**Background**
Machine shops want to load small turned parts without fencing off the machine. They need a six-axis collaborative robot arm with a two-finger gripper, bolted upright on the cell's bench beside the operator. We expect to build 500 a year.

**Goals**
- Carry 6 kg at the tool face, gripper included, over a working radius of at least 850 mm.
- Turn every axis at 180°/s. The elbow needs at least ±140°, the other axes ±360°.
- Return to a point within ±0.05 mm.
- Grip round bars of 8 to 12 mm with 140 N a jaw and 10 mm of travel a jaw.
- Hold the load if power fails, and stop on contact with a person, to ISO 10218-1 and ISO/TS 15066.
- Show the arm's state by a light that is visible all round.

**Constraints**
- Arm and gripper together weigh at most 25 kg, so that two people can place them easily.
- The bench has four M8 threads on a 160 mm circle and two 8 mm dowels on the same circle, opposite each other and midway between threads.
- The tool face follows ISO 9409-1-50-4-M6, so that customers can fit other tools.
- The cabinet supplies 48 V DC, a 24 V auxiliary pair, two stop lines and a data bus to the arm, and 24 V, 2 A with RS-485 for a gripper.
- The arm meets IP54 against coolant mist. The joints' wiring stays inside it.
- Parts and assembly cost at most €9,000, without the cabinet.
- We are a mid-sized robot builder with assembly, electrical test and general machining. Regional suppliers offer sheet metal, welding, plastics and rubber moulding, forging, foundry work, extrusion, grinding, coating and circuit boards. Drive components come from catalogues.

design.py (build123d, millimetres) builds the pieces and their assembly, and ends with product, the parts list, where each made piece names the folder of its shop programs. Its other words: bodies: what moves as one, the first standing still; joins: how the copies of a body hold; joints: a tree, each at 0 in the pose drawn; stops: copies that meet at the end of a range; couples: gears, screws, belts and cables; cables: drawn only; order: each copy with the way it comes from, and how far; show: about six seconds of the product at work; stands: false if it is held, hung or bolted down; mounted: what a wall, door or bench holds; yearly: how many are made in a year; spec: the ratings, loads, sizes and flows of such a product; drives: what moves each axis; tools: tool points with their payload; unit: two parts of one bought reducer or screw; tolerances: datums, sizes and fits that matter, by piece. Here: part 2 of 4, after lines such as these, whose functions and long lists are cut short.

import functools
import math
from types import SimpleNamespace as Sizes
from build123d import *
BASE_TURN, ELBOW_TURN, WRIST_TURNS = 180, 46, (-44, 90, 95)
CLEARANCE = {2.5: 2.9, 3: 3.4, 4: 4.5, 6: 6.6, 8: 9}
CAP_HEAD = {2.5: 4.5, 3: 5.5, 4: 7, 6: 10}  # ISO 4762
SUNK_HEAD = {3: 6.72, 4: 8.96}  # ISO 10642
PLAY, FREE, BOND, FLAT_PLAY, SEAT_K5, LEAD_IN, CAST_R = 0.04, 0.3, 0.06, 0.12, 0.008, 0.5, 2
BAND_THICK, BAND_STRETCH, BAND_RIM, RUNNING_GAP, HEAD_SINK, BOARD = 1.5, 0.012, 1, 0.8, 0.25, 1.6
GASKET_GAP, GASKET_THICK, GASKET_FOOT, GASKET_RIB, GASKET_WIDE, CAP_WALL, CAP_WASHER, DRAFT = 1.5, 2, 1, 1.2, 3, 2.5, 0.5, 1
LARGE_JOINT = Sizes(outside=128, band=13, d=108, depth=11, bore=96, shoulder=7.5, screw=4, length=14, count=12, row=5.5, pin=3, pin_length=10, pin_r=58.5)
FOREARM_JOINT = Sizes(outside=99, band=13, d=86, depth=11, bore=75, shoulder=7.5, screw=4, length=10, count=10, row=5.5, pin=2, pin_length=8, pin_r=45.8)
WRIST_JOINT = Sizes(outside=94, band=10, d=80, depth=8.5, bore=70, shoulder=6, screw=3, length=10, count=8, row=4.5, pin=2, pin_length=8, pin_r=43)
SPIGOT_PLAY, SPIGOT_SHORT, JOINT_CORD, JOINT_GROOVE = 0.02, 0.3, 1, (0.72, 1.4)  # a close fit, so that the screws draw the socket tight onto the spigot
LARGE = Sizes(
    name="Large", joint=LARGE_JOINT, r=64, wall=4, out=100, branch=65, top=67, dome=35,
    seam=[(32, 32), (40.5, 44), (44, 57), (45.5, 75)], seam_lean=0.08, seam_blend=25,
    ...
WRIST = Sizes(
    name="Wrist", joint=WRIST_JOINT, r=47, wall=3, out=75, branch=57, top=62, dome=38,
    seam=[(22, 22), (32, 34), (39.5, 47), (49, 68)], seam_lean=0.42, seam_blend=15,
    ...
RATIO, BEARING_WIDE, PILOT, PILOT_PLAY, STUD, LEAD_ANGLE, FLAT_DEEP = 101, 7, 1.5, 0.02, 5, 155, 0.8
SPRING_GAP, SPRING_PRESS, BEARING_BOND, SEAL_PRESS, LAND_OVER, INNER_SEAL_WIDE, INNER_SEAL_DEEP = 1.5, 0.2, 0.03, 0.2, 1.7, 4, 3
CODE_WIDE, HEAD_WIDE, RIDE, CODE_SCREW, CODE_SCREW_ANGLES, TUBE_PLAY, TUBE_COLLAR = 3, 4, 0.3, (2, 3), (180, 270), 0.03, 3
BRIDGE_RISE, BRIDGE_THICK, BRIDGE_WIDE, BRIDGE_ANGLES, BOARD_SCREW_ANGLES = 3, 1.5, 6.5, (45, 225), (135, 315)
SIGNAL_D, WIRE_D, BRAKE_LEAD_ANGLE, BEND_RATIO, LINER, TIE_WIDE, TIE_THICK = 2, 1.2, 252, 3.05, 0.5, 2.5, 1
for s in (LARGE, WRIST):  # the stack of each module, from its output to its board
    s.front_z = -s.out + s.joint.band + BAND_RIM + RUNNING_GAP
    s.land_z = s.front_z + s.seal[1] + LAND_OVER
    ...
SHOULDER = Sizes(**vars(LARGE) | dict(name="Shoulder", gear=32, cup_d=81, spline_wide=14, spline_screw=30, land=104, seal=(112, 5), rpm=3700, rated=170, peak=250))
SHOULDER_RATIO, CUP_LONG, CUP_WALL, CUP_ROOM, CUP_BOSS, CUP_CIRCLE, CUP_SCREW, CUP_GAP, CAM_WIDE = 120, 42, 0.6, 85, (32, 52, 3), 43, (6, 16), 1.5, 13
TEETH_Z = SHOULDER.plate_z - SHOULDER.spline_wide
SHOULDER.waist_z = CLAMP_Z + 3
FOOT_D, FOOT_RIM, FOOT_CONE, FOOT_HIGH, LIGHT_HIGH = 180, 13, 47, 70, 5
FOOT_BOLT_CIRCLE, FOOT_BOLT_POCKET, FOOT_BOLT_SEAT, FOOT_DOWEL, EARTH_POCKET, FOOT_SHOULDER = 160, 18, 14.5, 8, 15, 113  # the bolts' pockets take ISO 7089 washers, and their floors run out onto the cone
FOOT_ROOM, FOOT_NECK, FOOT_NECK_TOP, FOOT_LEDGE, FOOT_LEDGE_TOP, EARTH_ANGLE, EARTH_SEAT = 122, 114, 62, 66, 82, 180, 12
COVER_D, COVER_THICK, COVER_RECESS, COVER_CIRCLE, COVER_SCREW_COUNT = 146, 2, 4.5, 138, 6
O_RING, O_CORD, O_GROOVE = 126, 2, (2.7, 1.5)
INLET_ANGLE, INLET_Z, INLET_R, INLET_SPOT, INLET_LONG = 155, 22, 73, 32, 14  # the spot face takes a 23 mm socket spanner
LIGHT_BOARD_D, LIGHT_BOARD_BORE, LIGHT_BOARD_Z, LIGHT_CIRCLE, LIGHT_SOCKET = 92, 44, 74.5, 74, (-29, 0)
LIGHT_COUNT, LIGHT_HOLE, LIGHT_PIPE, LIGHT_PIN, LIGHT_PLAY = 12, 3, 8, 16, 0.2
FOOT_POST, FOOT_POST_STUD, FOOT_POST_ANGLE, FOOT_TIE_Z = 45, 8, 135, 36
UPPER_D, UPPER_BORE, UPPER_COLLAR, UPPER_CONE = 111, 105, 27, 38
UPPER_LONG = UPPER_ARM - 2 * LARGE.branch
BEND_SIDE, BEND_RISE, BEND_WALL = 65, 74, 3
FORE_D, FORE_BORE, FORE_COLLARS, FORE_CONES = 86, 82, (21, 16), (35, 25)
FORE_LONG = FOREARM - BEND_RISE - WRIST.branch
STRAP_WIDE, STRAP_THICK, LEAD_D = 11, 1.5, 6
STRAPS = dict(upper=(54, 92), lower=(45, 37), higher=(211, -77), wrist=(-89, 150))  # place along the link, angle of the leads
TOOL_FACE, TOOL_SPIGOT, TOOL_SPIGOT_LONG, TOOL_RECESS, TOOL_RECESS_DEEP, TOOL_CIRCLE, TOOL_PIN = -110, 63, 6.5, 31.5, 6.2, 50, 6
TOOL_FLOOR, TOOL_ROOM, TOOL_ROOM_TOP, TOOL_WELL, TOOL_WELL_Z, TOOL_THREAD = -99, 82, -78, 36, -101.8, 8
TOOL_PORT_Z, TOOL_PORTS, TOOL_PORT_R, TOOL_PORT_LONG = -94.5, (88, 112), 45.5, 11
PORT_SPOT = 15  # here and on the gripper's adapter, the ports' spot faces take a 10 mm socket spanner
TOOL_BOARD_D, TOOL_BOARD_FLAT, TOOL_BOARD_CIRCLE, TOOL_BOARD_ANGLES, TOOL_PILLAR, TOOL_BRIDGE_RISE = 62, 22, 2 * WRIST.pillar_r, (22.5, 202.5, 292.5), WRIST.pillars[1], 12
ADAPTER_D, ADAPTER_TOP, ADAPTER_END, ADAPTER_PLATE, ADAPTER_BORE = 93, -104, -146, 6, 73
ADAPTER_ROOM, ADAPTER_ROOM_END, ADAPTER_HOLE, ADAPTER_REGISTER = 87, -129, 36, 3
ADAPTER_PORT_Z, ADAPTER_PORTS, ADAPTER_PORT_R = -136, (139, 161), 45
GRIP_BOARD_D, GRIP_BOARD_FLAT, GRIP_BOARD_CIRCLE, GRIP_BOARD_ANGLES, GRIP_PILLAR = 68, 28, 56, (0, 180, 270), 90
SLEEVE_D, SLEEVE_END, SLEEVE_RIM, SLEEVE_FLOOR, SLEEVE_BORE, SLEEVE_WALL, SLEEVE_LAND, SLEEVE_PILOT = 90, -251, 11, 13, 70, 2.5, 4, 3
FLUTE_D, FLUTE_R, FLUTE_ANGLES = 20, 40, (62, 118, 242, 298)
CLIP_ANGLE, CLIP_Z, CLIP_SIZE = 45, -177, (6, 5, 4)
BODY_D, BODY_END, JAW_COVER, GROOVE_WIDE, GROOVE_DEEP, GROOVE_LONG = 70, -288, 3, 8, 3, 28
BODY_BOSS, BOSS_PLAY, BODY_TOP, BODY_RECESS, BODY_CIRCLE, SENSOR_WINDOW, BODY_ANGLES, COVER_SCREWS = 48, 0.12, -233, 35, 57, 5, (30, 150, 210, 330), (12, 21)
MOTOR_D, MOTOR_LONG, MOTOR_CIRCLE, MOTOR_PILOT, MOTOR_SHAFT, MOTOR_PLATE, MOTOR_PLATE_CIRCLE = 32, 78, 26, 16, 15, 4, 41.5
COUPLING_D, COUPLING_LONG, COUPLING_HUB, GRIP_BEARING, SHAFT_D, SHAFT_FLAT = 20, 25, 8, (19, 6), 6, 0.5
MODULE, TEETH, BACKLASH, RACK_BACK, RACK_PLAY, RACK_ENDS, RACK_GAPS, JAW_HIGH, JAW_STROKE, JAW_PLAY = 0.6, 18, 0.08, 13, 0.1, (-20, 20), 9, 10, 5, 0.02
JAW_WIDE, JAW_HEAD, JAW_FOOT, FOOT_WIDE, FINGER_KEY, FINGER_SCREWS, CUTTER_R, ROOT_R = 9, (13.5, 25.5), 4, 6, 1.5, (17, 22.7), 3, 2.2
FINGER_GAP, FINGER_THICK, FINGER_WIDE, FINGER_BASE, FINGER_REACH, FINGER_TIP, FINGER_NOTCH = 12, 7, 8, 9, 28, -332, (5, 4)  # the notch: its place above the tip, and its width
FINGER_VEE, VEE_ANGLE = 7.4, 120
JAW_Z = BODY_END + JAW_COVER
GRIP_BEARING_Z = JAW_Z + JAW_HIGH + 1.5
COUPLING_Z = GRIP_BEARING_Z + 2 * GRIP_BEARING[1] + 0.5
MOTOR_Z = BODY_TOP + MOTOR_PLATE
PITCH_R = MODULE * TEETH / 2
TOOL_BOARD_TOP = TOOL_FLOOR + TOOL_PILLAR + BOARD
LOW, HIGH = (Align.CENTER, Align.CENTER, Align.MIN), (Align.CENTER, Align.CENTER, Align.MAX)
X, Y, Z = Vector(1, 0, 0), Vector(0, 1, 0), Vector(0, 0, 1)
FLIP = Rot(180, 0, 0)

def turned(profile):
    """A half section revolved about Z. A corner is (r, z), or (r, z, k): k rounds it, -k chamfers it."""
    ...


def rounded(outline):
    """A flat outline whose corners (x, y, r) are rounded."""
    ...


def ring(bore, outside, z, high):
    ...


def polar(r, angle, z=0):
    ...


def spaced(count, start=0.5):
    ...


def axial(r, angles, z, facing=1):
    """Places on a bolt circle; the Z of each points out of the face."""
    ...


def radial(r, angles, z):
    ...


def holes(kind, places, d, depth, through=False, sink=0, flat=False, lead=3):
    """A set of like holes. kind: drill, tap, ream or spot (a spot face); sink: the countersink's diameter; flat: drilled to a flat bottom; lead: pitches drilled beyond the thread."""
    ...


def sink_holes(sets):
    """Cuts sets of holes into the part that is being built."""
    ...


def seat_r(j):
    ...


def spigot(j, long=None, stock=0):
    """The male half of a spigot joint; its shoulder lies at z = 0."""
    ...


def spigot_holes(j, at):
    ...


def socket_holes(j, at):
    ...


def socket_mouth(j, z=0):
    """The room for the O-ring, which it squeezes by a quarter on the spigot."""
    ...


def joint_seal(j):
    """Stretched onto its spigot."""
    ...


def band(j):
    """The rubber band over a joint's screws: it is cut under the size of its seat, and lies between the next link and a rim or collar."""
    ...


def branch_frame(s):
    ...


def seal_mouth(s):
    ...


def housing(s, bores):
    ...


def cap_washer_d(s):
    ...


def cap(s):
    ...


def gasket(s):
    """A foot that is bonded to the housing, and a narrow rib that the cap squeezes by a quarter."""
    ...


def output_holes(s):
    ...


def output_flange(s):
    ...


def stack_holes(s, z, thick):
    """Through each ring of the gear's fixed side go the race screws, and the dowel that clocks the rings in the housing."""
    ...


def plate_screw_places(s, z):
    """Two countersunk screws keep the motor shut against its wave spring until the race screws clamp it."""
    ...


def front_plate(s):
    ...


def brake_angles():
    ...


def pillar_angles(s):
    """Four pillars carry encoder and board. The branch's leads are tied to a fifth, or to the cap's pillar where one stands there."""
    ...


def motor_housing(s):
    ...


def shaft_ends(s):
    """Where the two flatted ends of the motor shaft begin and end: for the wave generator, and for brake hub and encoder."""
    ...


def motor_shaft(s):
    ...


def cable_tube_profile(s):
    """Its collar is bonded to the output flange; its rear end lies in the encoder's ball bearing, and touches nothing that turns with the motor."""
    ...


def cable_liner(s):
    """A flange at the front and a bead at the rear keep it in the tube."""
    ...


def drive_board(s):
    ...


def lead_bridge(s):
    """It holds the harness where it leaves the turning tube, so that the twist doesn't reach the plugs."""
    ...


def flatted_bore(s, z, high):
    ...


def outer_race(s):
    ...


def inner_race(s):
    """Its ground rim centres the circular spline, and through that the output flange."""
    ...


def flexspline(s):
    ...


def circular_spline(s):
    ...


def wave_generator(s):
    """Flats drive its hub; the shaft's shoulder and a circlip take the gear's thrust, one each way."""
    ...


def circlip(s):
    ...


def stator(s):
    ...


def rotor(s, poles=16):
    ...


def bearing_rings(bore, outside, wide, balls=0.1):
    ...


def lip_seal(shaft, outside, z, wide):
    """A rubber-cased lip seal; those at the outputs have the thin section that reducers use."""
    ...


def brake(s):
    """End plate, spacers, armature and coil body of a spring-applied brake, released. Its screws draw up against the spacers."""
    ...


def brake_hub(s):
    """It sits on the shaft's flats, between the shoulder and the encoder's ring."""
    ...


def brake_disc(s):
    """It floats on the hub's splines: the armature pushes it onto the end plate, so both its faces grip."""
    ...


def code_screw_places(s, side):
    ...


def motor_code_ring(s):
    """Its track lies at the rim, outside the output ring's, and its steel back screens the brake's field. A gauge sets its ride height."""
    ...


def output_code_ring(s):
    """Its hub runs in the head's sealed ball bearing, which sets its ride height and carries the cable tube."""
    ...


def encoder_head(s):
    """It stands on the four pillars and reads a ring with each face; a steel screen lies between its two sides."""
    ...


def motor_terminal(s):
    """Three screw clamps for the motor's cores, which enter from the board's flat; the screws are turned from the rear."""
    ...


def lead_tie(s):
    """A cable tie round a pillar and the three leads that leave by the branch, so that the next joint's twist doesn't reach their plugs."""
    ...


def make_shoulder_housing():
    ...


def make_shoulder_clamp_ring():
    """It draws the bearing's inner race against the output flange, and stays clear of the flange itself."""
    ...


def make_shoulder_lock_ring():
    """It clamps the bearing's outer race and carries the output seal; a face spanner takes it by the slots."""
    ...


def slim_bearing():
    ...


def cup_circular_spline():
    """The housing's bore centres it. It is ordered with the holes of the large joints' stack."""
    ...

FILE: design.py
def cup_wave_generator():
    """Its hub sits on the shaft as in the other large joints; its plug is dished round the front plate's boss."""
    s = SHOULDER
    cam, r, hub, dish, back = shaft_ends(s)[0][1], s.cup_d / 2 - CUP_WALL - 0.1, s.cam_pocket / 2, s.bearing_d / 2 + 3 + CUP_GAP, s.plate_z - CUP_GAP
    with BuildPart() as part:
        add(turned([(0, s.clip_z), (hub, s.clip_z), (hub, cam - 4), (dish + 4, back - CAM_WIDE), (r, back - CAM_WIDE, -LEAD_IN), (r, back, -0.3), (dish, back), (dish, cam + 4.5), (s.journal / 2 + 2.5, cam), (0, cam)]))
        add(flatted_bore(s, s.clip_z, cam - s.clip_z), mode=Mode.SUBTRACT)
    return part.part


# ======== Fasteners ========

def cap_screw(d, length):
    with BuildPart() as part:
        add(turned([(0, -length), (d / 2, -length, -0.1 * d), (d / 2, 0), (CAP_HEAD[d] / 2, 0), (CAP_HEAD[d] / 2, d, -0.1 * d), (0, d)]))
        with BuildSketch(Plane.XY.offset(d)):
            RegularPolygon(0.4 * d, 6, major_radius=False)
        extrude(amount=-0.55 * d, mode=Mode.SUBTRACT)
    return part.part


def sunk_screw(d, length):
    with BuildPart() as part:
        add(turned([(0, -length), (d / 2, -length, -0.1 * d), (d / 2, (d - SUNK_HEAD[d]) / 2), (SUNK_HEAD[d] / 2, 0), (0, 0)]))
        with BuildSketch():
            RegularPolygon(d / 3, 6, major_radius=False)
        extrude(amount=-0.44 * d, mode=Mode.SUBTRACT)
    return part.part


def button_screw(length):
    return turned([(0, -length), (1.5, -length, -0.3), (1.5, 0), (2.85, 0), (2.85, 0.25), (2.6, 0.66), (1.15, 1.65), (0, 1.65)])  # ISO 7380 M3


def dowel(d, length):
    return turned([(0, 0), (d / 2, 0, -0.1 * d), (d / 2, length, -0.1 * d), (0, length)])


def pillar(d, length, stud=STUD):
    """A hexagonal spacer with a stud below and a tapped hole above."""
    with BuildPart() as part:
        with BuildSketch():
            RegularPolygon(d / 2 + 1, 6, major_radius=False, rotation=30)
        extrude(amount=length)
        Cylinder(d / 2, stud, align=HIGH)
        with Locations((0, 0, length)):
            Cylinder(d / 2, STUD + 1.5, align=HIGH, mode=Mode.SUBTRACT)
    return part.part


def panel_part(thread, inside, across, nut, nose, long):
    """A socket or button that screws into a wall: its thread points to -Z."""
    with BuildPart() as part:
        Cylinder(thread / 2, inside, align=HIGH)
        with BuildSketch():
            RegularPolygon(across / 2, 6, major_radius=False, rotation=30)
        extrude(amount=nut)
        add(turned([(0, nut), (nose / 2, nut), (nose / 2, long, -0.4), (0, long)]))
    return part.part


def angled_socket():
    """An M8 panel socket with its angled plug; the lead leaves along +X."""
    with BuildPart() as part:
        add(panel_part(8, 9, 10, 2.5, 9, 17))
        with BuildSketch(Plane.YZ.offset(-5)):
            with Locations((0, 14)):
                Circle(5)
        extrude(amount=18)
    return part.part


def strap(d):
    """A hook-and-loop strap round a link of that diameter and over two leads that lie at +X."""
    r, foot = d / 2, polar(d / 2, 30)
    with BuildSketch() as held:
        Circle(r)
        Polygon((0, 0), (foot.X, -foot.Y), (r + LEAD_D + 0.5, -LEAD_D - 2), (r + LEAD_D + 0.5, LEAD_D + 2), (foot.X, foot.Y), align=None)
        fillet(held.vertices().group_by(Axis.X)[-1], 5)
    with BuildPart() as part:
        with BuildSketch():
            add(held.sketch)
            offset(amount=STRAP_THICK)
            add(held.sketch, mode=Mode.SUBTRACT)
        extrude(amount=STRAP_WIDE)
    return part.part


# ======== Foot ========

def foot_profile():
    j, r, seat = LARGE_JOINT, LARGE.r, FOOT_HIGH + LIGHT_HIGH
    top = seat + j.depth - SPIGOT_SHORT
    return [(COVER_D / 2 + 0.5, 0), (FOOT_D / 2, 0, -LEAD_IN), (FOOT_D / 2, FOOT_RIM, 8), (r, FOOT_CONE, 20), (r, FOOT_HIGH), (FOOT_SHOULDER / 2, FOOT_HIGH), (FOOT_SHOULDER / 2, seat),
            ((j.d - SPIGOT_PLAY) / 2, seat), ((j.d - SPIGOT_PLAY) / 2, top, -LEAD_IN), (j.bore / 2, top, -LEAD_IN), (j.bore / 2, FOOT_LEDGE_TOP), (FOOT_LEDGE / 2, FOOT_LEDGE_TOP), (FOOT_LEDGE / 2, LIGHT_BOARD_Z), *foot_room(), (COVER_D / 2 + 0.5, COVER_RECESS)]


def foot_room():
    """The cast hollow under the ledge; the light board goes up through it."""
    r = LIGHT_BOARD_D / 2 + 1.5
    return [(r, LIGHT_BOARD_Z, 1.5), (r + 0.5, FOOT_NECK_TOP, 1.5), (FOOT_NECK / 2 - 1, FOOT_NECK_TOP, 5), (FOOT_NECK / 2, FOOT_CONE - 3, 10), (FOOT_ROOM / 2 - 1, FOOT_CONE - 13, 10), (FOOT_ROOM / 2, COVER_RECESS)]


def foot_holes():
    j, r = LARGE_JOINT, FOOT_BOLT_CIRCLE / 2
    return dict(top=[*[holes("spot", axial(r, angles, FOOT_CONE), d, FOOT_CONE - seat) for angles, d, seat in ((spaced(4), FOOT_BOLT_POCKET, FOOT_BOLT_SEAT), ([EARTH_ANGLE], EARTH_POCKET, EARTH_SEAT))],
                     holes("ream", [Pos(j.pin_r, 0, FOOT_HIGH)], j.pin, LIGHT_PIN - LIGHT_HIGH - 4.5),
                     holes("tap", axial(LIGHT_CIRCLE / 2, spaced(4), FOOT_LEDGE_TOP), 3, FOOT_LEDGE_TOP - LIGHT_BOARD_Z, through=True)],
                bottom=[holes("drill", axial(r, spaced(4), 0, -1), CLEARANCE[8], FOOT_BOLT_SEAT, through=True), holes("tap", axial(r, [EARTH_ANGLE], 0, -1), 4, EARTH_SEAT, through=True),
                        holes("ream", axial(r, (90, 270), 0, -1), FOOT_DOWEL, 8), holes("tap", axial(COVER_CIRCLE / 2, spaced(COVER_SCREW_COUNT, 0), COVER_RECESS, -1), 3, 7)],
                inlet=[holes("spot", radial(FOOT_D / 2, [INLET_ANGLE], INLET_Z), INLET_SPOT, FOOT_D / 2 - INLET_R), holes("tap", radial(INLET_R, [INLET_ANGLE], INLET_Z), 20, INLET_LONG, through=True)],
                round=[holes("tap", spigot_holes(j, Pos(0, 0, FOOT_HIGH + LIGHT_HIGH))[0].places, j.screw, 7.5),
                       holes("drill", radial(FOOT_SHOULDER / 2, spaced(LIGHT_COUNT, 0), FOOT_HIGH + LIGHT_HIGH / 2), LIGHT_HOLE, LIGHT_PIPE + 1.7, through=True)])


def make_foot():
    with BuildPart() as part:
        add(turned(foot_profile()))
        add(ring(O_RING, O_RING + 2 * O_GROOVE[0], COVER_RECESS, O_GROOVE[1]), mode=Mode.SUBTRACT)
        sink_holes(sum(foot_holes().values(), []))
    return part.part


def make_foot_cover():
    with BuildPart() as part:
        with BuildSketch():
            Circle(COVER_D / 2)
            with Locations(*axial(COVER_CIRCLE / 2, spaced(COVER_SCREW_COUNT, 0), 0)):
                Circle(CLEARANCE[3] / 2, mode=Mode.SUBTRACT)
        extrude(amount=COVER_THICK)
    return part.part


def light_ring_profile():
    lean, bore, high = math.tan(math.radians(DRAFT)), FOOT_SHOULDER / 2 + 0.2, LIGHT_HIGH - LIGHT_PLAY
    return [(bore, 0), (LARGE.r, 0), (LARGE.r - high * lean, high), (LARGE.r - 2.2, high), (LARGE.r - 2.2 - 3.2 * lean, 1.8, 0.8), (bore + 1.8 * lean, 1.8)]


def make_light_ring():
    with BuildPart() as part:
        add(turned(light_ring_profile()))
        with BuildSketch():  # a notch for the foot's dowel
            with Locations((LARGE_JOINT.pin_r - 2, 0)):
                SlotCenterToCenter(4, CLEARANCE[3])
        extrude(amount=LIGHT_HIGH, mode=Mode.SUBTRACT)
    return part.part


def round_board(d, bore, circle, angles, hole, flat=None):
    with BuildPart() as part:
        with BuildSketch():
            Circle(d / 2)
            if flat:
                split(bisect_by=Plane.XZ.offset(-flat))
            if bore:
                Circle(bore / 2, mode=Mode.SUBTRACT)
            with Locations(*axial(circle / 2, angles, 0)):
                Circle(hole / 2, mode=Mode.SUBTRACT)
        extrude(amount=BOARD)
    return part.part


def make_light_board():
    return round_board(LIGHT_BOARD_D, LIGHT_BOARD_BORE, LIGHT_CIRCLE, spaced(4), 3.2)


# ======== Upper arm, elbow bend and forearm ========

def tube_end(j, collar, cone, d, inside):
    """One end of an arm tube, from its inside round the socket and the band's seat to the tube's outside."""
    return [*inside, *socket_mouth(j), (seat_r(j), 0), (seat_r(j), j.band), (j.outside / 2, j.band), (j.outside / 2, collar, 8), (d / 2, cone, 8)]


def tube_profile(first, second, long):
    return first + [(corner[0], long - corner[1], *corner[2:]) for corner in reversed(second)]


def upper_arm_profile():
    end = tube_end(LARGE_JOINT, UPPER_COLLAR, UPPER_CONE, UPPER_D, [(UPPER_BORE / 2, UPPER_CONE - 2), (LARGE_JOINT.d / 2, UPPER_COLLAR)])
    return tube_profile(end, end, UPPER_LONG)


def forearm_profile():
    return tube_profile(*[tube_end(j, collar, cone, FORE_D, [(FORE_BORE / 2, cone + 5), (j.d / 2, cone - 0.5 if j.d < FORE_BORE else collar + 3)])
                          for j, collar, cone in zip((FOREARM_JOINT, WRIST_JOINT), FORE_COLLARS, FORE_CONES)], FORE_LONG)


UPPER_FAR, FORE_FAR = Pos(0, 0, UPPER_LONG) * FLIP, Pos(0, 0, FORE_LONG) * FLIP
BEND_FAR = Location(Plane((BEND_RISE, 0, -BEND_SIDE), x_dir=-Z, z_dir=X))


def upper_arm_holes():
    return socket_holes(LARGE_JOINT, Pos()) + socket_holes(LARGE_JOINT, UPPER_FAR)


def forearm_holes():
    return socket_holes(FOREARM_JOINT, Pos()) + socket_holes(WRIST_JOINT, FORE_FAR)


def make_upper_arm():
    with BuildPart() as part:
        add(turned(upper_arm_profile()))
        sink_holes(upper_arm_holes())
    return part.part


def make_forearm():
    with BuildPart() as part:
        add(turned(forearm_profile()))
        sink_holes(forearm_holes())
    return part.part


@functools.cache
def bend(inset=0, sections=9):
    """Circles that fan through a right angle between the inner and the outer line of the bend."""
    start, end = LARGE.r - inset, FOREARM_JOINT.outside / 2 - inset
    with BuildPart() as part:
        for k in range(sections):
            turn = polar(1, 90 * k / (sections - 1))
            inner, outer = (Vector(BEND_RISE - (BEND_RISE - side * start) * turn.X, 0, -(BEND_SIDE - side * end) * turn.Y) for side in (1, -1))
            across = inner - outer
            with BuildSketch(Plane((inner + outer) / 2, x_dir=across, z_dir=across.cross(Y))):
                Circle(across.length / 2)
        loft()
    return part.part


def bend_skin(stock=0):
    with BuildPart() as part:
        add(bend())
        for j, at in ((LARGE_JOINT, Pos()), (FOREARM_JOINT, BEND_FAR)):
            with Locations(at):
                if stock:
                    Cylinder(j.outside / 2 - 0.2, stock, align=LOW)
                add(spigot(j, stock=stock))
    return part.part


def bend_room(beyond=0):
    with BuildPart() as part:
        add(bend(BEND_WALL))
        for j, at in ((LARGE_JOINT, Pos()), (FOREARM_JOINT, BEND_FAR)):
            split(bisect_by=Plane(at).offset(-j.shoulder), keep=Keep.BOTTOM)
        fillet([edge for face in part.faces().filter_by(GeomType.PLANE) for edge in face.edges()], CAST_R)
        for j, at in ((LARGE_JOINT, Pos()), (FOREARM_JOINT, BEND_FAR)):
            with Locations(at * Pos(0, 0, -j.shoulder)):
                Cylinder(j.bore / 2, j.shoulder + j.depth + beyond, align=LOW)
    return part.part


def bend_holes():
    return spigot_holes(LARGE_JOINT, Pos()) + spigot_holes(FOREARM_JOINT, BEND_FAR)


def make_elbow_bend():
    with BuildPart() as part:
        add(bend_skin())
        add(bend_room(), mode=Mode.SUBTRACT)
        sink_holes(bend_holes())
    return part.part


# ======== Tool flange ========

def tool_flange_profile():
    j, top, step = WRIST_JOINT, -WRIST.out + WRIST_JOINT.depth - SPIGOT_SHORT, TOOL_FACE + TOOL_SPIGOT_LONG
    return [(0, TOOL_FACE + TOOL_RECESS_DEEP), (TOOL_RECESS / 2, TOOL_FACE + TOOL_RECESS_DEEP), (TOOL_RECESS / 2, TOOL_FACE, -1), ((TOOL_SPIGOT - PILOT_PLAY) / 2, TOOL_FACE, -1), ((TOOL_SPIGOT - PILOT_PLAY) / 2, step),
            (WRIST.r, step, -LEAD_IN), (WRIST.r, -WRIST.out), ((j.d - SPIGOT_PLAY) / 2, -WRIST.out), ((j.d - SPIGOT_PLAY) / 2, top, -LEAD_IN), (j.bore / 2, top), (j.bore / 2, TOOL_ROOM_TOP),
            (TOOL_ROOM / 2, TOOL_ROOM_TOP), (TOOL_ROOM / 2, TOOL_FLOOR), (TOOL_WELL / 2, TOOL_FLOOR), (TOOL_WELL / 2, TOOL_WELL_Z), (0, TOOL_WELL_Z)]


def port_holes(outside, seat, bore, angles, z):
    return [holes("spot", radial(outside, angles, z), PORT_SPOT, outside - seat), holes("tap", radial(seat, angles, z), 8, seat - bore + 0.5, through=True)]


def tool_flange_holes():
    return [holes("tap", axial(TOOL_CIRCLE / 2, spaced(4), TOOL_FACE, -1), 6, TOOL_THREAD, flat=True, lead=1.7), holes("ream", axial(TOOL_CIRCLE / 2, [0], TOOL_FACE, -1), TOOL_PIN, TOOL_RECESS_DEEP, flat=True),
            holes("tap", axial(TOOL_BOARD_CIRCLE / 2, TOOL_BOARD_ANGLES, TOOL_FLOOR), 2.5, STUD + 0.7), *spigot_holes(WRIST_JOINT, Pos(0, 0, -WRIST.out)),
            *port_holes(WRIST.r, TOOL_PORT_R, TOOL_ROOM / 2, TOOL_PORTS, TOOL_PORT_Z)]


def make_tool_flange():
    with BuildPart() as part:
        add(turned(tool_flange_profile()))
        sink_holes(tool_flange_holes())
    return part.part


def make_tool_board():
    return round_board(TOOL_BOARD_D, 0, TOOL_BOARD_CIRCLE, TOOL_BOARD_ANGLES, 2.7, TOOL_BOARD_FLAT)


# ======== Gripper ========

def adapter_profile():
    ceiling, register, room = TOOL_FACE - ADAPTER_PLATE, TOOL_FACE + ADAPTER_REGISTER, ADAPTER_ROOM / 2
    return [(ADAPTER_HOLE / 2, ceiling), (room, ceiling), (room, ADAPTER_ROOM_END), (ADAPTER_BORE / 2, ADAPTER_ROOM_END), (ADAPTER_BORE / 2, ADAPTER_END, -LEAD_IN), (ADAPTER_D / 2, ADAPTER_END, -1),
            (ADAPTER_D / 2, ADAPTER_TOP, -LEAD_IN), (room, ADAPTER_TOP), (room, register), (TOOL_SPIGOT / 2, register, -0.3), (TOOL_SPIGOT / 2, TOOL_FACE), (ADAPTER_HOLE / 2, TOOL_FACE)]


def adapter_holes():
    return [holes("drill", axial(TOOL_CIRCLE / 2, spaced(4), TOOL_FACE), CLEARANCE[6], ADAPTER_PLATE, through=True), holes("drill", axial(TOOL_CIRCLE / 2, [0], TOOL_FACE), TOOL_PIN + 0.1, 4.2, flat=True),
            holes("tap", axial(FLUTE_R, FLUTE_ANGLES, ADAPTER_END, -1), 4, 10.5), *port_holes(ADAPTER_D / 2, ADAPTER_PORT_R, ADAPTER_BORE / 2, ADAPTER_PORTS, ADAPTER_PORT_Z)]


def make_gripper_adapter():
    with BuildPart() as part:
        add(turned(adapter_profile()))
        sink_holes(adapter_holes())
    return part.part


def make_gripper_board():
    """It stands on the sleeve and comes off with it, which lays the adapter's screws bare; the motor's leads come up past its flat."""
    return round_board(GRIP_BOARD_D, 0, GRIP_BOARD_CIRCLE, GRIP_BOARD_ANGLES, 3.2, GRIP_BOARD_FLAT)


def sleeve_inside(z):
    """The inner radius of the sleeve's wall, which follows its cone."""
    return BODY_D / 2 + (SLEEVE_D - BODY_D) / 2 * (z - SLEEVE_END) / (ADAPTER_END - SLEEVE_END) - SLEEVE_WALL


def sleeve_profile():
    floor, rim, top, pilot = SLEEVE_END + SLEEVE_FLOOR, ADAPTER_END - SLEEVE_RIM, ADAPTER_END + SLEEVE_PILOT, (ADAPTER_BORE - PLAY) / 2
    return [(BODY_BOSS / 2, SLEEVE_END, -LEAD_IN), (BODY_D / 2, SLEEVE_END), (SLEEVE_D / 2, ADAPTER_END), (pilot, ADAPTER_END), (pilot, top, -0.3), (SLEEVE_BORE / 2, top), (SLEEVE_BORE / 2, rim),
            (sleeve_inside(rim - SLEEVE_LAND), rim), (sleeve_inside(rim - SLEEVE_LAND), rim - SLEEVE_LAND), (sleeve_inside(floor), floor), (BODY_BOSS / 2, floor)]


def sleeve_holes():
    return [holes("drill", axial(FLUTE_R, FLUTE_ANGLES, ADAPTER_END), CLEARANCE[4], SLEEVE_RIM, through=True),
            holes("drill", axial(BODY_CIRCLE / 2, BODY_ANGLES, SLEEVE_END, -1), CLEARANCE[4], SLEEVE_FLOOR, through=True),
            holes("tap", axial(GRIP_BOARD_CIRCLE / 2, GRIP_BOARD_ANGLES, SLEEVE_END + SLEEVE_FLOOR), 3, STUD + 1)]


def flutes(z0, z1):
    """The four flutes that let a driver reach the sleeve's screws; they open the slots in its wall."""
    with BuildPart() as part:
        with BuildSketch(Plane.XY.offset(z0)):
            with Locations(*axial(FLUTE_R + FLUTE_D / 2, FLUTE_ANGLES, 0)):
                SlotCenterToCenter(FLUTE_D, FLUTE_D)
        extrude(amount=z1 - z0)
    return part.part


def make_gripper_sleeve():
    with BuildPart() as part:
        add(turned(sleeve_profile()))
        add(flutes(SLEEVE_END, ADAPTER_END - SLEEVE_RIM), mode=Mode.SUBTRACT)
        sink_holes(sleeve_holes())
    return part.part


def body_profile():
    boss, seat, top = (BODY_BOSS - BOSS_PLAY) / 2, (GRIP_BEARING[0] + BEARING_BOND) / 2, GRIP_BEARING_Z + 2 * GRIP_BEARING[1]
    return [(seat - 1, JAW_Z), (BODY_D / 2, JAW_Z), (BODY_D / 2, SLEEVE_END), (boss, SLEEVE_END), (boss, BODY_TOP, -LEAD_IN), (BODY_RECESS / 2, BODY_TOP, -0.3), (BODY_RECESS / 2, top),
            (seat, top, -0.3), (seat, GRIP_BEARING_Z), (seat - 1, GRIP_BEARING_Z)]


def cover_screw_places(z):
    return [Pos(i * COVER_SCREWS[0], k * COVER_SCREWS[1], z) * FLIP for i, k in ((1, 1), (-1, 1), (-1, -1), (1, -1))]


def body_holes():
    return [holes("tap", cover_screw_places(JAW_Z), 3, 8.5), holes("tap", axial(BODY_CIRCLE / 2, BODY_ANGLES, SLEEVE_END), 4, 9), holes("tap", axial(MOTOR_PLATE_CIRCLE / 2, spaced(4), BODY_TOP), 3, 7)]

def sensor_window():
    """The hole through which the sensor sees the end of the open jaw."""
    return holes("drill", radial(BODY_D / 2 - GROOVE_DEEP, [0], JAW_Z + JAW_HIGH / 2), SENSOR_WINDOW, 2, through=True)


def jaw_pockets():
    """Length and width of the room that guides the racks, and of that for the jaws' heads."""
    return (2 * (RACK_ENDS[1] + JAW_STROKE + 2.5), 2 * (RACK_BACK + RACK_PLAY)), (2 * (JAW_HEAD[1] + JAW_STROKE + 0.3), JAW_WIDE + FREE)


def sensor_groove():
    """The floor of the groove for the jaw sensor; it runs out at the jaws' face."""
    with BuildSketch(Plane.YZ.offset(BODY_D / 2 - GROOVE_DEEP)) as floor:
        with Locations((0, JAW_Z + (GROOVE_LONG - GROOVE_WIDE) / 2)):
            RectangleRounded(GROOVE_WIDE, GROOVE_LONG + GROOVE_WIDE, CUTTER_R)
    return floor.sketch


def make_gripper_body():
    groove = sensor_groove()
    with BuildPart() as part:
        add(turned(body_profile()))
        add(flutes(JAW_Z, SLEEVE_END), mode=Mode.SUBTRACT)
        with BuildSketch(Plane.XY.offset(JAW_Z)):
            for long, wide in jaw_pockets():
                RectangleRounded(long, wide, CUTTER_R - 0.5)
        extrude(amount=JAW_HIGH, mode=Mode.SUBTRACT)
        extrude(groove, amount=GROOVE_DEEP, mode=Mode.SUBTRACT)
        sink_holes([*body_holes(), sensor_window()])
    return part.part


def jaw_cover_profile():
    return [(0, BODY_END), (BODY_D / 2, BODY_END, 1.5), (BODY_D / 2, JAW_Z), (0, JAW_Z)]


def jaw_cover_holes():
    return [holes("drill", cover_screw_places(BODY_END), CLEARANCE[3], JAW_COVER, through=True, sink=SUNK_HEAD[3])]


def jaw_slot():
    """Middle, length and width of the slot that each jaw's foot runs in; its ends are the jaw's stops."""
    return sum(JAW_HEAD) / 2, JAW_HEAD[1] - JAW_HEAD[0] + 2 * JAW_STROKE, FOOT_WIDE + 2 * JAW_PLAY


def make_jaw_cover():
    middle, long, wide = jaw_slot()
    with BuildPart() as part:
        add(turned(jaw_cover_profile()))
        add(flutes(BODY_END, JAW_Z), mode=Mode.SUBTRACT)
        with BuildSketch(Plane.XY.offset(BODY_END)):
            with Locations((middle, 0), (-middle, 0)):
                RectangleRounded(long, wide, CUTTER_R - 1)
        extrude(amount=JAW_COVER, mode=Mode.SUBTRACT)
        sink_holes(jaw_cover_holes())
    return part.part


def motor_plate_profile():
    pilot, outside = (BODY_RECESS - PLAY) / 2, BODY_BOSS / 2 - 0.3
    return [(MOTOR_PILOT / 2, BODY_TOP - PILOT), (pilot, BODY_TOP - PILOT, -0.3), (pilot, BODY_TOP), (outside, BODY_TOP), (outside, MOTOR_Z, -0.3), (MOTOR_PILOT / 2, MOTOR_Z, -0.3)]


def motor_plate_holes():
    return [holes("drill", axial(MOTOR_CIRCLE / 2, spaced(4, 0), BODY_TOP - PILOT, -1), CLEARANCE[3], MOTOR_PLATE + PILOT, through=True, sink=SUNK_HEAD[3]),
            holes("drill", axial(MOTOR_PLATE_CIRCLE / 2, spaced(4), BODY_TOP, -1), CLEARANCE[3], MOTOR_PLATE, through=True)]


def make_gripper_motor_plate():
    with BuildPart() as part:
        add(turned(motor_plate_profile()))
        sink_holes(motor_plate_holes())
    return part.part


def pinion_profile():
    top, shaft = JAW_Z + JAW_HIGH - 0.5, (SHAFT_D + SEAT_K5 / 2) / 2
    return [(0, JAW_Z + 0.5), (PITCH_R + MODULE, JAW_Z + 0.5), (PITCH_R + MODULE, top), (4.5, top, 0.8), (4.5, GRIP_BEARING_Z), (shaft, GRIP_BEARING_Z), (shaft, COUPLING_Z),
            ((SHAFT_D - PLAY) / 2, COUPLING_Z), ((SHAFT_D - PLAY) / 2, COUPLING_Z + COUPLING_HUB, -0.3), (0, COUPLING_Z + COUPLING_HUB)]


def tooth_gap():
    """The involute gap between two teeth of the pinion, about +X."""
    pressure = math.radians(20)
    base, root, tip = PITCH_R * math.cos(pressure), PITCH_R - 1.25 * MODULE, PITCH_R + MODULE + 0.1
    involute = lambda r: math.tan(a := math.acos(base / r)) - a
    half = lambda r: math.degrees((math.pi * MODULE + BACKLASH) / (4 * PITCH_R) - involute(PITCH_R) + involute(r))
    radii = [base + (tip - base) * (k / 5) ** 1.5 for k in range(6)]
    with BuildSketch() as gap:
        with BuildLine():
            for side in (1, -1):
                Spline(*[polar(r, side * half(r)) for r in radii])
            Polyline(polar(base, half(base)), polar(root, half(base)), polar(root, -half(base)), polar(base, -half(base)))
            Line(polar(tip, half(tip)), polar(tip, -half(tip)))
        make_face()
    return gap.sketch


def make_pinion():
    gap = tooth_gap()
    with BuildPart() as part:
        add(turned(pinion_profile()))
        with BuildSketch(Plane.XY.offset(JAW_Z)):
            with PolarLocations(0, TEETH, 180 / TEETH):
                add(gap)
        extrude(amount=JAW_HIGH, mode=Mode.SUBTRACT)
        with Locations((SHAFT_D / 2 - SHAFT_FLAT + 1, 0, COUPLING_Z)):
            Box(2, SHAFT_D, COUPLING_HUB, align=LOW, mode=Mode.SUBTRACT)
    return part.part


def jaw_outline():
    """The jaw from above: a rack beside the pinion, long so that it doesn't cock, and a head on the centre line that bears on both sides of its slot."""
    (x0, x1), (h0, h1), tips, w = RACK_ENDS, JAW_HEAD, PITCH_R - MODULE, JAW_WIDE / 2
    return [(x0, tips, 0), (h0, tips, ROOT_R), (h0, -w, CUTTER_R), (h1, -w, CUTTER_R), (h1, w, CUTTER_R), (x1, w, ROOT_R), (x1, RACK_BACK, CUTTER_R), (x0, RACK_BACK, CUTTER_R)]


def rack_gaps():
    return [(k - RACK_GAPS / 2) * math.pi * MODULE for k in range(RACK_GAPS + 1)]


def jaw_holes():
    return [holes("tap", [Pos(x, 0, BODY_END - JAW_FOOT - FINGER_KEY) * FLIP for x in FINGER_SCREWS], 3, 10)]


def jaw_foot(stock=0):
    with BuildSketch(Plane.XY.offset(JAW_Z)) as foot:
        with Locations((sum(JAW_HEAD) / 2, 0)):
            RectangleRounded(JAW_HEAD[1] - JAW_HEAD[0], FOOT_WIDE + 2 * stock, CUTTER_R - 0.5)
    return foot.sketch


def make_jaw():
    slope, half, plan, foot = math.tan(math.radians(20)), (math.pi * MODULE + BACKLASH) / 4, rounded(jaw_outline()), jaw_foot()
    with BuildPart() as part:
        with BuildSketch(Plane.XY.offset(JAW_Z)):
            add(plan)
            with Locations(*[(x, PITCH_R) for x in rack_gaps()]):
                Polygon(*[(side * (half - y * slope), y) for side, y in ((1, -1.1 * MODULE), (1, 1.25 * MODULE), (-1, 1.25 * MODULE), (-1, -1.1 * MODULE))], align=None, mode=Mode.SUBTRACT)
        extrude(amount=JAW_HIGH - 2 * JAW_PLAY)
        extrude(foot, amount=-JAW_COVER - JAW_FOOT - FINGER_KEY)
        sink_holes(jaw_holes())
    return part.part


def finger_outline():
    top, inner = BODY_END - JAW_FOOT, FINGER_GAP / 2
    return [(inner, top, 0), (inner, FINGER_TIP, 0), (inner + FINGER_THICK, FINGER_TIP, 1), (inner + FINGER_THICK, top - FINGER_BASE, 1.5), (FINGER_REACH, top - FINGER_BASE, 1), (FINGER_REACH, top, 0)]


def finger_holes():
    return [holes("drill", [Pos(x, 0, BODY_END - JAW_FOOT - FINGER_KEY) for x in FINGER_SCREWS], CLEARANCE[3], FINGER_BASE - FINGER_KEY, through=True)]


def finger_seat():
    """The groove that locates a finger on its jaw's foot; its inner end takes the grip."""
    with BuildSketch(Plane.XY.offset(BODY_END - JAW_FOOT)) as seat:
        with Locations((JAW_HEAD[0], 0)):
            RectangleRounded(FINGER_REACH - JAW_HEAD[0] + CUTTER_R, FOOT_WIDE + 2 * JAW_PLAY, CUTTER_R - 1, align=(Align.MIN, Align.CENTER))
    return seat.sketch


def vee_deep(wide):
    return wide / 2 / math.tan(math.radians(VEE_ANGLE / 2))


def make_finger():
    side, seat, inner, (rise, notch) = rounded(finger_outline()), finger_seat(), FINGER_GAP / 2, FINGER_NOTCH
    with BuildPart() as part:
        with BuildSketch(Plane.XZ):
            add(side)
            Polygon((inner, FINGER_TIP + rise - notch / 2), (inner + vee_deep(notch), FINGER_TIP + rise), (inner, FINGER_TIP + rise + notch / 2), align=None, mode=Mode.SUBTRACT)
        extrude(amount=FINGER_WIDE / 2, both=True)
        with BuildSketch(Plane.XY.offset(FINGER_TIP)):  # a vee centres round work
            Polygon((inner, -FINGER_VEE / 2), (inner + vee_deep(FINGER_VEE), 0), (inner, FINGER_VEE / 2), align=None)
        extrude(amount=BODY_END - JAW_FOOT - FINGER_TIP, mode=Mode.SUBTRACT)
        extrude(seat, amount=-FINGER_KEY, mode=Mode.SUBTRACT)
        sink_holes(finger_holes())
    return part.part


def gearmotor_holes():
    return holes("tap", axial(MOTOR_CIRCLE / 2, spaced(4, 0), MOTOR_Z, -1), 3, 6, through=True)


def gearmotor():
    r, pilot = MOTOR_D / 2, (MOTOR_PILOT - PLAY) / 2
    with BuildPart() as part:
        add(turned([(SHAFT_D / 2 + 0.03, MOTOR_Z - 2), (pilot, MOTOR_Z - 2), (pilot, MOTOR_Z), (r, MOTOR_Z), (r, MOTOR_Z + 36, -0.5), (r - 1, MOTOR_Z + 36), (r - 1, MOTOR_Z + MOTOR_LONG, -1),
                    (0, MOTOR_Z + MOTOR_LONG), (0, MOTOR_Z + 12.1), (SHAFT_D / 2 + 0.03, MOTOR_Z + 12.1)]))
        sink_holes([gearmotor_holes()])
    return part.part


def gearmotor_shaft():
    with BuildPart() as part:
        with Locations((0, 0, MOTOR_Z - MOTOR_SHAFT)):
            Cylinder(SHAFT_D / 2, MOTOR_SHAFT + 12, align=LOW)
        with Locations((SHAFT_D / 2 - SHAFT_FLAT + 1, 0, MOTOR_Z - MOTOR_SHAFT)):
            Box(2, SHAFT_D, 10, align=LOW, mode=Mode.SUBTRACT)
    return part.part


def coupling_holes():
    return holes("tap", [p for z in (COUPLING_HUB / 2, COUPLING_LONG - COUPLING_HUB / 2) for p in radial(COUPLING_D / 2, [0], COUPLING_Z + z)], 3, COUPLING_D / 2 - 2, through=True)


def coupling():
    with BuildPart() as part:
        add(ring(SHAFT_D, COUPLING_D, COUPLING_Z, COUPLING_LONG))
        add(ring(COUPLING_D - 1, COUPLING_D, COUPLING_Z + COUPLING_HUB, COUPLING_LONG - 2 * COUPLING_HUB), mode=Mode.SUBTRACT)
        sink_holes([coupling_holes()])
    return part.part


def jaw_sensor():
    with BuildPart() as part:
        with BuildSketch(Plane.XY.offset(JAW_Z)):
            with Locations((BODY_D / 2, 0)):
                Rectangle(2 * GROOVE_DEEP, GROOVE_WIDE - 0.2)
            Circle(BODY_D / 2 - 0.3, mode=Mode.INTERSECT)
        extrude(amount=GROOVE_LONG / 2)
        with Locations(*sensor_window().places):
            Cylinder(SENSOR_WINDOW / 2 - 0.1, 1, align=HIGH)
    return part.part


def sensor_lead_at(z):
    """Where the sensor's lead lies as it passes the clip on the sleeve."""
    return polar(sleeve_inside(CLIP_Z) + SLEEVE_WALL + CLIP_SIZE[0] / 2, CLIP_ANGLE, z)


def lead_clip():
    high, wide, long = CLIP_SIZE
    with BuildPart() as part:
        with Locations(Pos(sensor_lead_at(CLIP_Z)) * Rot(0, 0, CLIP_ANGLE)):
            with Locations((-0.5, 0, 0)):
                Box(high + 1, wide, long)
            Cylinder(SIGNAL_D / 2 + 0.1, long, mode=Mode.SUBTRACT)
        fillet(part.edges().filter_by(Axis.Z).filter_by(GeomType.LINE).sort_by(Axis((0, 0, 0), polar(1, CLIP_ANGLE)))[-2:], 1.5)
        add(turned([(0, SLEEVE_END), (BODY_D / 2, SLEEVE_END), (SLEEVE_D / 2, ADAPTER_END), (0, ADAPTER_END)]), mode=Mode.SUBTRACT)
    return part.part


# ======== The pieces that come in two sizes ========

MODULES = {s.name: s for s in (LARGE, SHOULDER, WRIST)}
def make_large_housing(): return housing(LARGE, seal_mouth(LARGE))
def make_wrist_housing(): return housing(WRIST, seal_mouth(WRIST))
def make_large_cap(): return cap(LARGE)
def make_wrist_cap(): return cap(WRIST)
def make_large_gasket(): return gasket(LARGE)
def make_wrist_gasket(): return gasket(WRIST)
def make_large_output_flange(): return output_flange(LARGE)
def make_wrist_output_flange(): return output_flange(WRIST)
def make_large_front_plate(): return front_plate(LARGE)
def make_wrist_front_plate(): return front_plate(WRIST)
def make_large_motor_housing(): return motor_housing(LARGE)
def make_wrist_motor_housing(): return motor_housing(WRIST)
def make_large_motor_shaft(): return motor_shaft(LARGE)
def make_wrist_motor_shaft(): return motor_shaft(WRIST)
def make_large_cable_tube(): return turned(cable_tube_profile(LARGE))
def make_wrist_cable_tube(): return turned(cable_tube_profile(WRIST))
def make_large_drive_board(): return drive_board(LARGE)
def make_wrist_drive_board(): return drive_board(WRIST)
def make_large_lead_bridge(): return lead_bridge(LARGE)
def make_wrist_lead_bridge(): return lead_bridge(WRIST)
def make_large_band(): return band(LARGE_JOINT)
def make_wrist_band(): return band(WRIST_JOINT)
def make_forearm_band(): return band(FOREARM_JOINT)


# ======== Where the links stand: a frame for each housing and for each output flange ========

def onto(spigot_frame, s):
    return spigot_frame * Pos(0, 0, s.out)


def into(socket_frame, s):
    return socket_frame * branch_frame(s).inverse()


def mouth(output, s):
    return output * Pos(0, 0, -s.out)


SIZE = dict(zip(range(1, 7), 3 * [LARGE] + 3 * [WRIST]))
BASE_AND_ELBOW, HOUSING, OUTPUT = (1, 3), {}, {}
OUTPUT[1] = onto(Pos(0, 0, FOOT_HIGH + LIGHT_HIGH), LARGE)
HOUSING[1] = OUTPUT[1] * Rot(0, 0, BASE_TURN)
HOUSING[2] = OUTPUT[2] = onto(HOUSING[1] * branch_frame(LARGE), LARGE)
UPPER = HOUSING[2] * branch_frame(LARGE)
HOUSING[3] = into(UPPER * UPPER_FAR, LARGE)
OUTPUT[3] = HOUSING[3] * Rot(0, 0, 180 + ELBOW_TURN)
BEND = mouth(OUTPUT[3], LARGE)
FORE = BEND * BEND_FAR
socket = FORE * FORE_FAR
for n, turn in zip((4, 5, 6), WRIST_TURNS):
    HOUSING[n] = into(socket, WRIST)
    OUTPUT[n] = HOUSING[n] * Rot(0, 0, turn)
    socket = mouth(OUTPUT[n], WRIST)
TOOL = OUTPUT[6]

LARGE_SOCKETS = [mouth(OUTPUT[n], LARGE) for n in (1, 2, 3)] + [UPPER, UPPER * UPPER_FAR]
WRIST_SOCKETS = [mouth(OUTPUT[n], WRIST) for n in (4, 5, 6)] + [FORE * FORE_FAR]
TOOL_BRIDGE = TOOL * Pos(0, 0, TOOL_BOARD_TOP + TOOL_BRIDGE_RISE)
FOOT_TIE = Pos(polar(LIGHT_CIRCLE / 2 + LARGE.post_r, FOOT_POST_ANGLE)) * Rot(0, 0, FOOT_POST_ANGLE + 180)  # its leads lie on the inner side of the post
JAWS = [TOOL, TOOL * Rot(0, 0, 180)]
STRAP_AT = {name: frame * Pos(0, 0, STRAPS[name][0]) * Rot(0, 0, STRAPS[name][1]) for name, frame in dict(upper=UPPER, lower=FORE, higher=FORE, wrist=TOOL).items()}
PLUGS = [Location(Plane((-330, y, 8), x_dir=Z, z_dir=X)) for y in (172, 190)]


def fixed(s, piece, places=(Pos(),), only=SIZE):
    return [HOUSING[n] * place * piece for n in only if SIZE[n] is s for place in places]


def driven(s, piece, places=(Pos(),), only=SIZE):
    return [OUTPUT[n] * place * piece for n in only if SIZE[n] is s for place in places]


def joint_screws(j, sockets):
    screw = sunk_screw(j.screw, j.length)
    return [at * place * screw for at in sockets for place in radial(seat_r(j) - HEAD_SINK, spaced(j.count), j.row)]


def joint_pins(j, sockets):
    pin = dowel(j.pin, j.pin_length)
    return [at * Pos(j.pin_r, 0, -j.pin_length / 2 - 0.5) * pin for at in sockets]


def joint_seals(j, sockets):
    seal = joint_seal(j)
    return [at * Pos(0, 0, JOINT_GROOVE[1] / 2) * seal for at in sockets]


def screws(d, length, places, at=Pos()):
    screw = cap_screw(d, length)
    return [at * place * screw for place in places]


def front_bearing(s):
    return [Pos(0, 0, s.front_bearing_z) * race for race in bearing_rings(s.journal, s.bearing_d, BEARING_WIDE, 0.6)]


def rear_bearing(s):
    return [Pos(0, 0, s.rear_bearing_z) * race for race in bearing_rings(s.journal, s.rear_d, s.rear_wide, 0.6)]


def wave_spring(s):
    """It is drawn a little into the rear bearing's outer ring, on which it presses."""
    z, rise = s.spring_z - SPRING_GAP - SPRING_PRESS, SPRING_GAP + SPRING_PRESS - s.spring_thick
    rim = lambda r: Edge.make_spline([polar(r, a, z + rise * (1 + math.cos(math.radians(s.waves * a))) / 2) for a in spaced(12 * s.waves, 0)], periodic=True)
    return Solid.extrude(Face.make_surface_from_curves(rim(s.rear_d / 2 - 2), rim(s.rear_d / 2 - 0.2)), Z * s.spring_thick)


def lead_grommet(s):
    r, z0, z1 = s.grommet / 2, 0, BRIDGE_THICK  # at the elbow the leads are thinner, and wear a sleeve here
    with BuildPart() as part:
        add(turned([(0, z0 - 0.9), (r + 1, z0 - 0.9, 0.4), (r + 1, z0), (r, z0), (r, z1), (r + 1, z1), (r + 1, z1 + 0.9, 0.4), (0, z1 + 0.9)]))
        sink_holes([holes("drill", [Pos(0, y, z1 + 0.9)], lead_d(s, lead), BRIDGE_THICK + 1.8) for lead, y in s.lanes.items()])
    return part.part


def lead_d(s, lead):
    return s.bus_d if lead == "bus" else s.power_d


def gear_dowel(s):
    d, length = s.gear_pin
    return Pos(polar(s.race_circle / 2, s.gear_pin_angle, s.seat_z - 0.75 * length)) * dowel(d, length)


def bridge_places(s, z):
    return axial(s.pillar_r, BRIDGE_ANGLES, z)


def bridge_spacer(s):
    return ring(s.small_screw + 0.2, 2 * s.small_screw, 0, BRIDGE_RISE)


def cap_washer(s):
    return ring(s.cap_screw, cap_washer_d(s), 0, CAP_WASHER)


def shaft_seal(s):
    """Its lip faces the gear's grease, and keeps it out of motor and brake."""
    return Pos(0, 0, s.front_bearing_z - 2) * FLIP * lip_seal(s.journal, s.shaft_seal[0], 0, s.shaft_seal[1])


def output_seal(s):
    return lip_seal(s.land, s.seal[0], s.front_z, s.seal[1])


def inner_seal(s):
    """It shuts the gear's grease off from the bore of the motor shaft."""
    return lip_seal(*s.inner_seal, s.spline_z - INNER_SEAL_DEEP, INNER_SEAL_WIDE)


def set_screw(d, length):
    return turned([(0, -length), (d / 2, -length, -0.1 * d), (d / 2, 0), (0.26 * d, 0), (0.26 * d, -d / 2), (0, -d / 2)])  # ISO 4026


def floor_plug():
    return turned([(0, 0), (4, 0), (6.5, 14), (6.5, 32), (8, 32), (8, 44), (6, 44), (6, 50), (0, 50)])


if __name__ == "__main__":
    L, S, W = LARGE, SHOULDER, WRIST
    race_places = {s.name: axial(s.race_circle / 2, spaced(s.gear_count), s.outer_z, -1) for s in (L, W)}
    spline_places = {s.name: output_holes(s)[0].places for s in (L, W)}
    brake_places = {s.name: axial(s.brake_r, brake_angles(), s.rear_z + s.brake_high - s.small_screw) for s in (L, W)}
    jaw, finger, grip_bearing, forearm_strap = make_jaw(), make_finger(), bearing_rings(SHAFT_D, *GRIP_BEARING), strap(FORE_D)
    grip_bearing_places = [TOOL * Pos(0, 0, GRIP_BEARING_Z + k * GRIP_BEARING[1]) for k in (0, 1)]
    large_band, wrist_band, wrist_bridge, wrist_grommet = make_large_band(), make_wrist_band(), make_wrist_lead_bridge(), lead_grommet(W)
    tool_pillar, short_pillar, grip_pillar, code_screw = pillar(2.5, TOOL_PILLAR), pillar(2.5, TOOL_BRIDGE_RISE), pillar(3, GRIP_PILLAR), set_screw(*CODE_SCREW)
    tool_ports, tool_posts = radial(TOOL_PORT_R, TOOL_PORTS, TOOL_PORT_Z), axial(TOOL_BOARD_CIRCLE / 2, TOOL_BOARD_ANGLES, TOOL_BOARD_TOP)
    assembly = Compound(children=[
        make_foot(),  # Foot-1
        Pos(0, 0, COVER_RECESS - COVER_THICK) * make_foot_cover(),  # Foot cover-1
        *[place * button_screw(8) for place in axial(COVER_CIRCLE / 2, spaced(COVER_SCREW_COUNT, 0), COVER_RECESS - COVER_THICK, -1)],  # Foot cover screw
        Pos(0, 0, COVER_RECESS + O_GROOVE[1] / 2) * Torus((O_RING + O_CORD) / 2, O_CORD / 2),  # Foot cover seal-1
        axial(FOOT_BOLT_CIRCLE / 2, [EARTH_ANGLE], EARTH_SEAT)[0] * ring(4.3, 9, 0, 0.8),  # Earth washer-1
        axial(FOOT_BOLT_CIRCLE / 2, [EARTH_ANGLE], EARTH_SEAT + 0.8)[0] * cap_screw(4, 8),  # Earth screw-1
        *[place * Pos(0, 0, -LIGHT_PIPE - 0.1) * dowel(LIGHT_HOLE - BOND, LIGHT_PIPE) for place in foot_holes()["round"][1].places],  # Light pipe
        radial(INLET_R, [INLET_ANGLE], INLET_Z)[0] * panel_part(20, INLET_LONG, 23, 5, 22, 32),  # Base socket-1
        Pos(0, 0, FOOT_HIGH) * make_light_ring(),  # Light ring-1
        Pos(LARGE_JOINT.pin_r, 0, FOOT_HIGH + LIGHT_HIGH + 4.5 - LIGHT_PIN) * dowel(3, LIGHT_PIN),  # Foot dowel-1
        Pos(0, 0, LIGHT_BOARD_Z) * FLIP * make_light_board(),  # Light board-1
        *screws(3, 8, axial(LIGHT_CIRCLE / 2, [a for a in spaced(4) if a != FOOT_POST_ANGLE], LIGHT_BOARD_Z - BOARD, -1)),  # Light board screw
        axial(LIGHT_CIRCLE / 2, [FOOT_POST_ANGLE], LIGHT_BOARD_Z - BOARD, -1)[0] * pillar(3, FOOT_POST, FOOT_POST_STUD),  # Foot tie post-1
        UPPER * make_upper_arm(),  # Upper arm-1
        BEND * make_elbow_bend(),  # Elbow bend-1
        FORE * make_forearm(),  # Forearm-1
        *joint_screws(LARGE_JOINT, LARGE_SOCKETS),  # Large joint screw
        *joint_screws(FOREARM_JOINT, [FORE]),  # Forearm screw
        *joint_screws(WRIST_JOINT, WRIST_SOCKETS),  # Wrist joint screw
        *joint_pins(LARGE_JOINT, LARGE_SOCKETS[1:]),  # Large dowel
        *joint_pins(WRIST_JOINT, WRIST_SOCKETS),  # Wrist dowel
        *joint_pins(FOREARM_JOINT, [FORE]),  # Wrist dowel
        *joint_seals(LARGE_JOINT, LARGE_SOCKETS),  # Large joint seal
        *joint_seals(FOREARM_JOINT, [FORE]),  # Forearm seal
        *joint_seals(WRIST_JOINT, WRIST_SOCKETS),  # Wrist joint seal
        *[at * large_band for at in LARGE_SOCKETS],  # Large band
        FORE * make_forearm_band(),  # Forearm band-1
        *[at * wrist_band for at in WRIST_SOCKETS],  # Wrist band
        *fixed(L, make_large_housing(), only=BASE_AND_ELBOW),  # Large housing
        *fixed(L, make_large_cap()),  # Large cap
        *fixed(L, make_large_gasket()),  # Large cap gasket
        *fixed(L, pillar(L.cap_screw, L.cap_pillar), axial(L.cap_r, L.cap_angles, L.collar_z)),  # Large cap pillar
        *fixed(L, cap_washer(L), axial(L.cap_r, L.cap_angles, L.boss_z + CAP_WALL)),  # Large cap washer
        *fixed(L, cap_screw(L.cap_screw, 8), axial(L.cap_r, L.cap_angles, L.boss_z + CAP_WALL + CAP_WASHER)),  # Large cap screw
        *fixed(L, make_large_motor_housing()),  # Large motor housing
        *fixed(L, make_large_front_plate()),  # Large front plate
        *fixed(L, sunk_screw(3, L.plate_screw), plate_screw_places(L, L.plate_z + HEAD_SINK)),  # Large plate screw
        *fixed(L, gear_dowel(L)),  # Large gear dowel
        *fixed(L, stator(L), only=BASE_AND_ELBOW),  # Large stator
        *fixed(L, rotor(L), only=BASE_AND_ELBOW),  # Large rotor
        *fixed(L, make_large_motor_shaft()),  # Large motor shaft
        *fixed(L, front_bearing(L)[0]),  # Large bearing inner ring
        *fixed(L, front_bearing(L)[1]),  # Large bearing outer ring
        *fixed(L, rear_bearing(L)[0]),  # Large rear bearing inner ring
        *fixed(L, rear_bearing(L)[1]),  # Large rear bearing outer ring
        *fixed(L, wave_spring(L)),  # Large wave spring
        *fixed(L, shaft_seal(L)),  # Large shaft seal
        *fixed(L, output_seal(L), only=BASE_AND_ELBOW),  # Large output seal
        *driven(L, inner_seal(L)),  # Large inner seal
        *fixed(L, flexspline(L), only=BASE_AND_ELBOW),  # Large flexspline
        *fixed(L, wave_generator(L), only=BASE_AND_ELBOW),  # Large wave generator
        *fixed(L, circlip(L)),  # Large circlip
        *driven(L, circular_spline(L), only=BASE_AND_ELBOW),  # Large circular spline
        *fixed(L, outer_race(L), only=BASE_AND_ELBOW),  # Large outer race
        *driven(L, inner_race(L), only=BASE_AND_ELBOW),  # Large inner race
        *fixed(L, cap_screw(L.gear_screw, L.race_screw), race_places["Large"], only=BASE_AND_ELBOW),  # Large race screw
        *driven(L, cap_screw(L.gear_screw, L.spline_screw), spline_places["Large"], only=BASE_AND_ELBOW),  # Large spline screw
        *driven(L, make_large_output_flange(), only=BASE_AND_ELBOW),  # Large output flange
        *driven(L, make_large_cable_tube()),  # Large cable tube
        *driven(L, cable_liner(L)),  # Large cable liner
        *fixed(L, brake_hub(L)),  # Large brake hub
        *fixed(L, brake(L)),  # Large brake
        *fixed(L, brake_disc(L)),  # Large brake disc
        *fixed(L, cap_screw(L.small_screw, L.brake_screw), brake_places["Large"]),  # Large brake screw
        *fixed(L, motor_code_ring(L)),  # Large motor encoder ring
        *fixed(L, output_code_ring(L)),  # Large output encoder ring
        *fixed(L, encoder_head(L)),  # Large encoder head
        *fixed(L, code_screw, code_screw_places(L, 0)),  # Large motor ring screw
        *fixed(L, code_screw, code_screw_places(L, 1)),  # Large output ring screw
        *fixed(L, pillar(L.small_screw, L.pillars[0]), axial(L.pillar_r, pillar_angles(L), L.rear_z)),  # Large encoder pillar
        *fixed(L, pillar(L.small_screw, L.pillars[1]), axial(L.pillar_r, spaced(4), L.head_z + BOARD)),  # Large board pillar
        *fixed(L, make_large_drive_board(), [Pos(0, 0, L.board_z)]),  # Large drive board
        *fixed(L, motor_terminal(L)),  # Large motor terminal
        *fixed(L, cap_screw(L.small_screw, 6), axial(L.pillar_r, BOARD_SCREW_ANGLES, L.board_z + BOARD)),  # Large board screw
        *fixed(L, bridge_spacer(L), bridge_places(L, L.board_z + BOARD)),  # Large bridge spacer
        *fixed(L, make_large_lead_bridge(), [Pos(0, 0, L.bridge_z) * Rot(0, 0, BRIDGE_ANGLES[0])]),  # Large lead bridge
        *fixed(L, lead_grommet(L), [Pos(0, 0, L.bridge_z)]),  # Large lead grommet
        *fixed(L, cap_screw(L.small_screw, 10), bridge_places(L, L.bridge_z + BRIDGE_THICK)),  # Large bridge screw
        *fixed(L, lead_tie(L)),  # Large lead tie
        FOOT_TIE * Pos(0, 0, FOOT_TIE_Z - L.tie_z) * lead_tie(L),  # Large lead tie-4
        HOUSING[2] * make_shoulder_housing(),  # Shoulder housing-1
        HOUSING[2] * stator(S),  # Shoulder stator-1
        HOUSING[2] * rotor(S),  # Shoulder rotor-1
        HOUSING[2] * cup_wave_generator(),  # Shoulder wave generator-1
        HOUSING[2] * cup_circular_spline(),  # Shoulder circular spline-1
        *screws(S.gear_screw, S.spline_screw, stack_holes(S, TEETH_Z, S.spline_wide)[0].places, HOUSING[2]),  # Shoulder spline screw
        HOUSING[2] * slim_bearing()[1],  # Shoulder outer race-1
        HOUSING[2] * make_shoulder_lock_ring(),  # Shoulder lock ring-1
        HOUSING[2] * output_seal(S),  # Shoulder output seal-1
        OUTPUT[2] * slim_bearing()[0],  # Shoulder inner race-1
        OUTPUT[2] * make_shoulder_clamp_ring(),  # Shoulder clamp ring-1
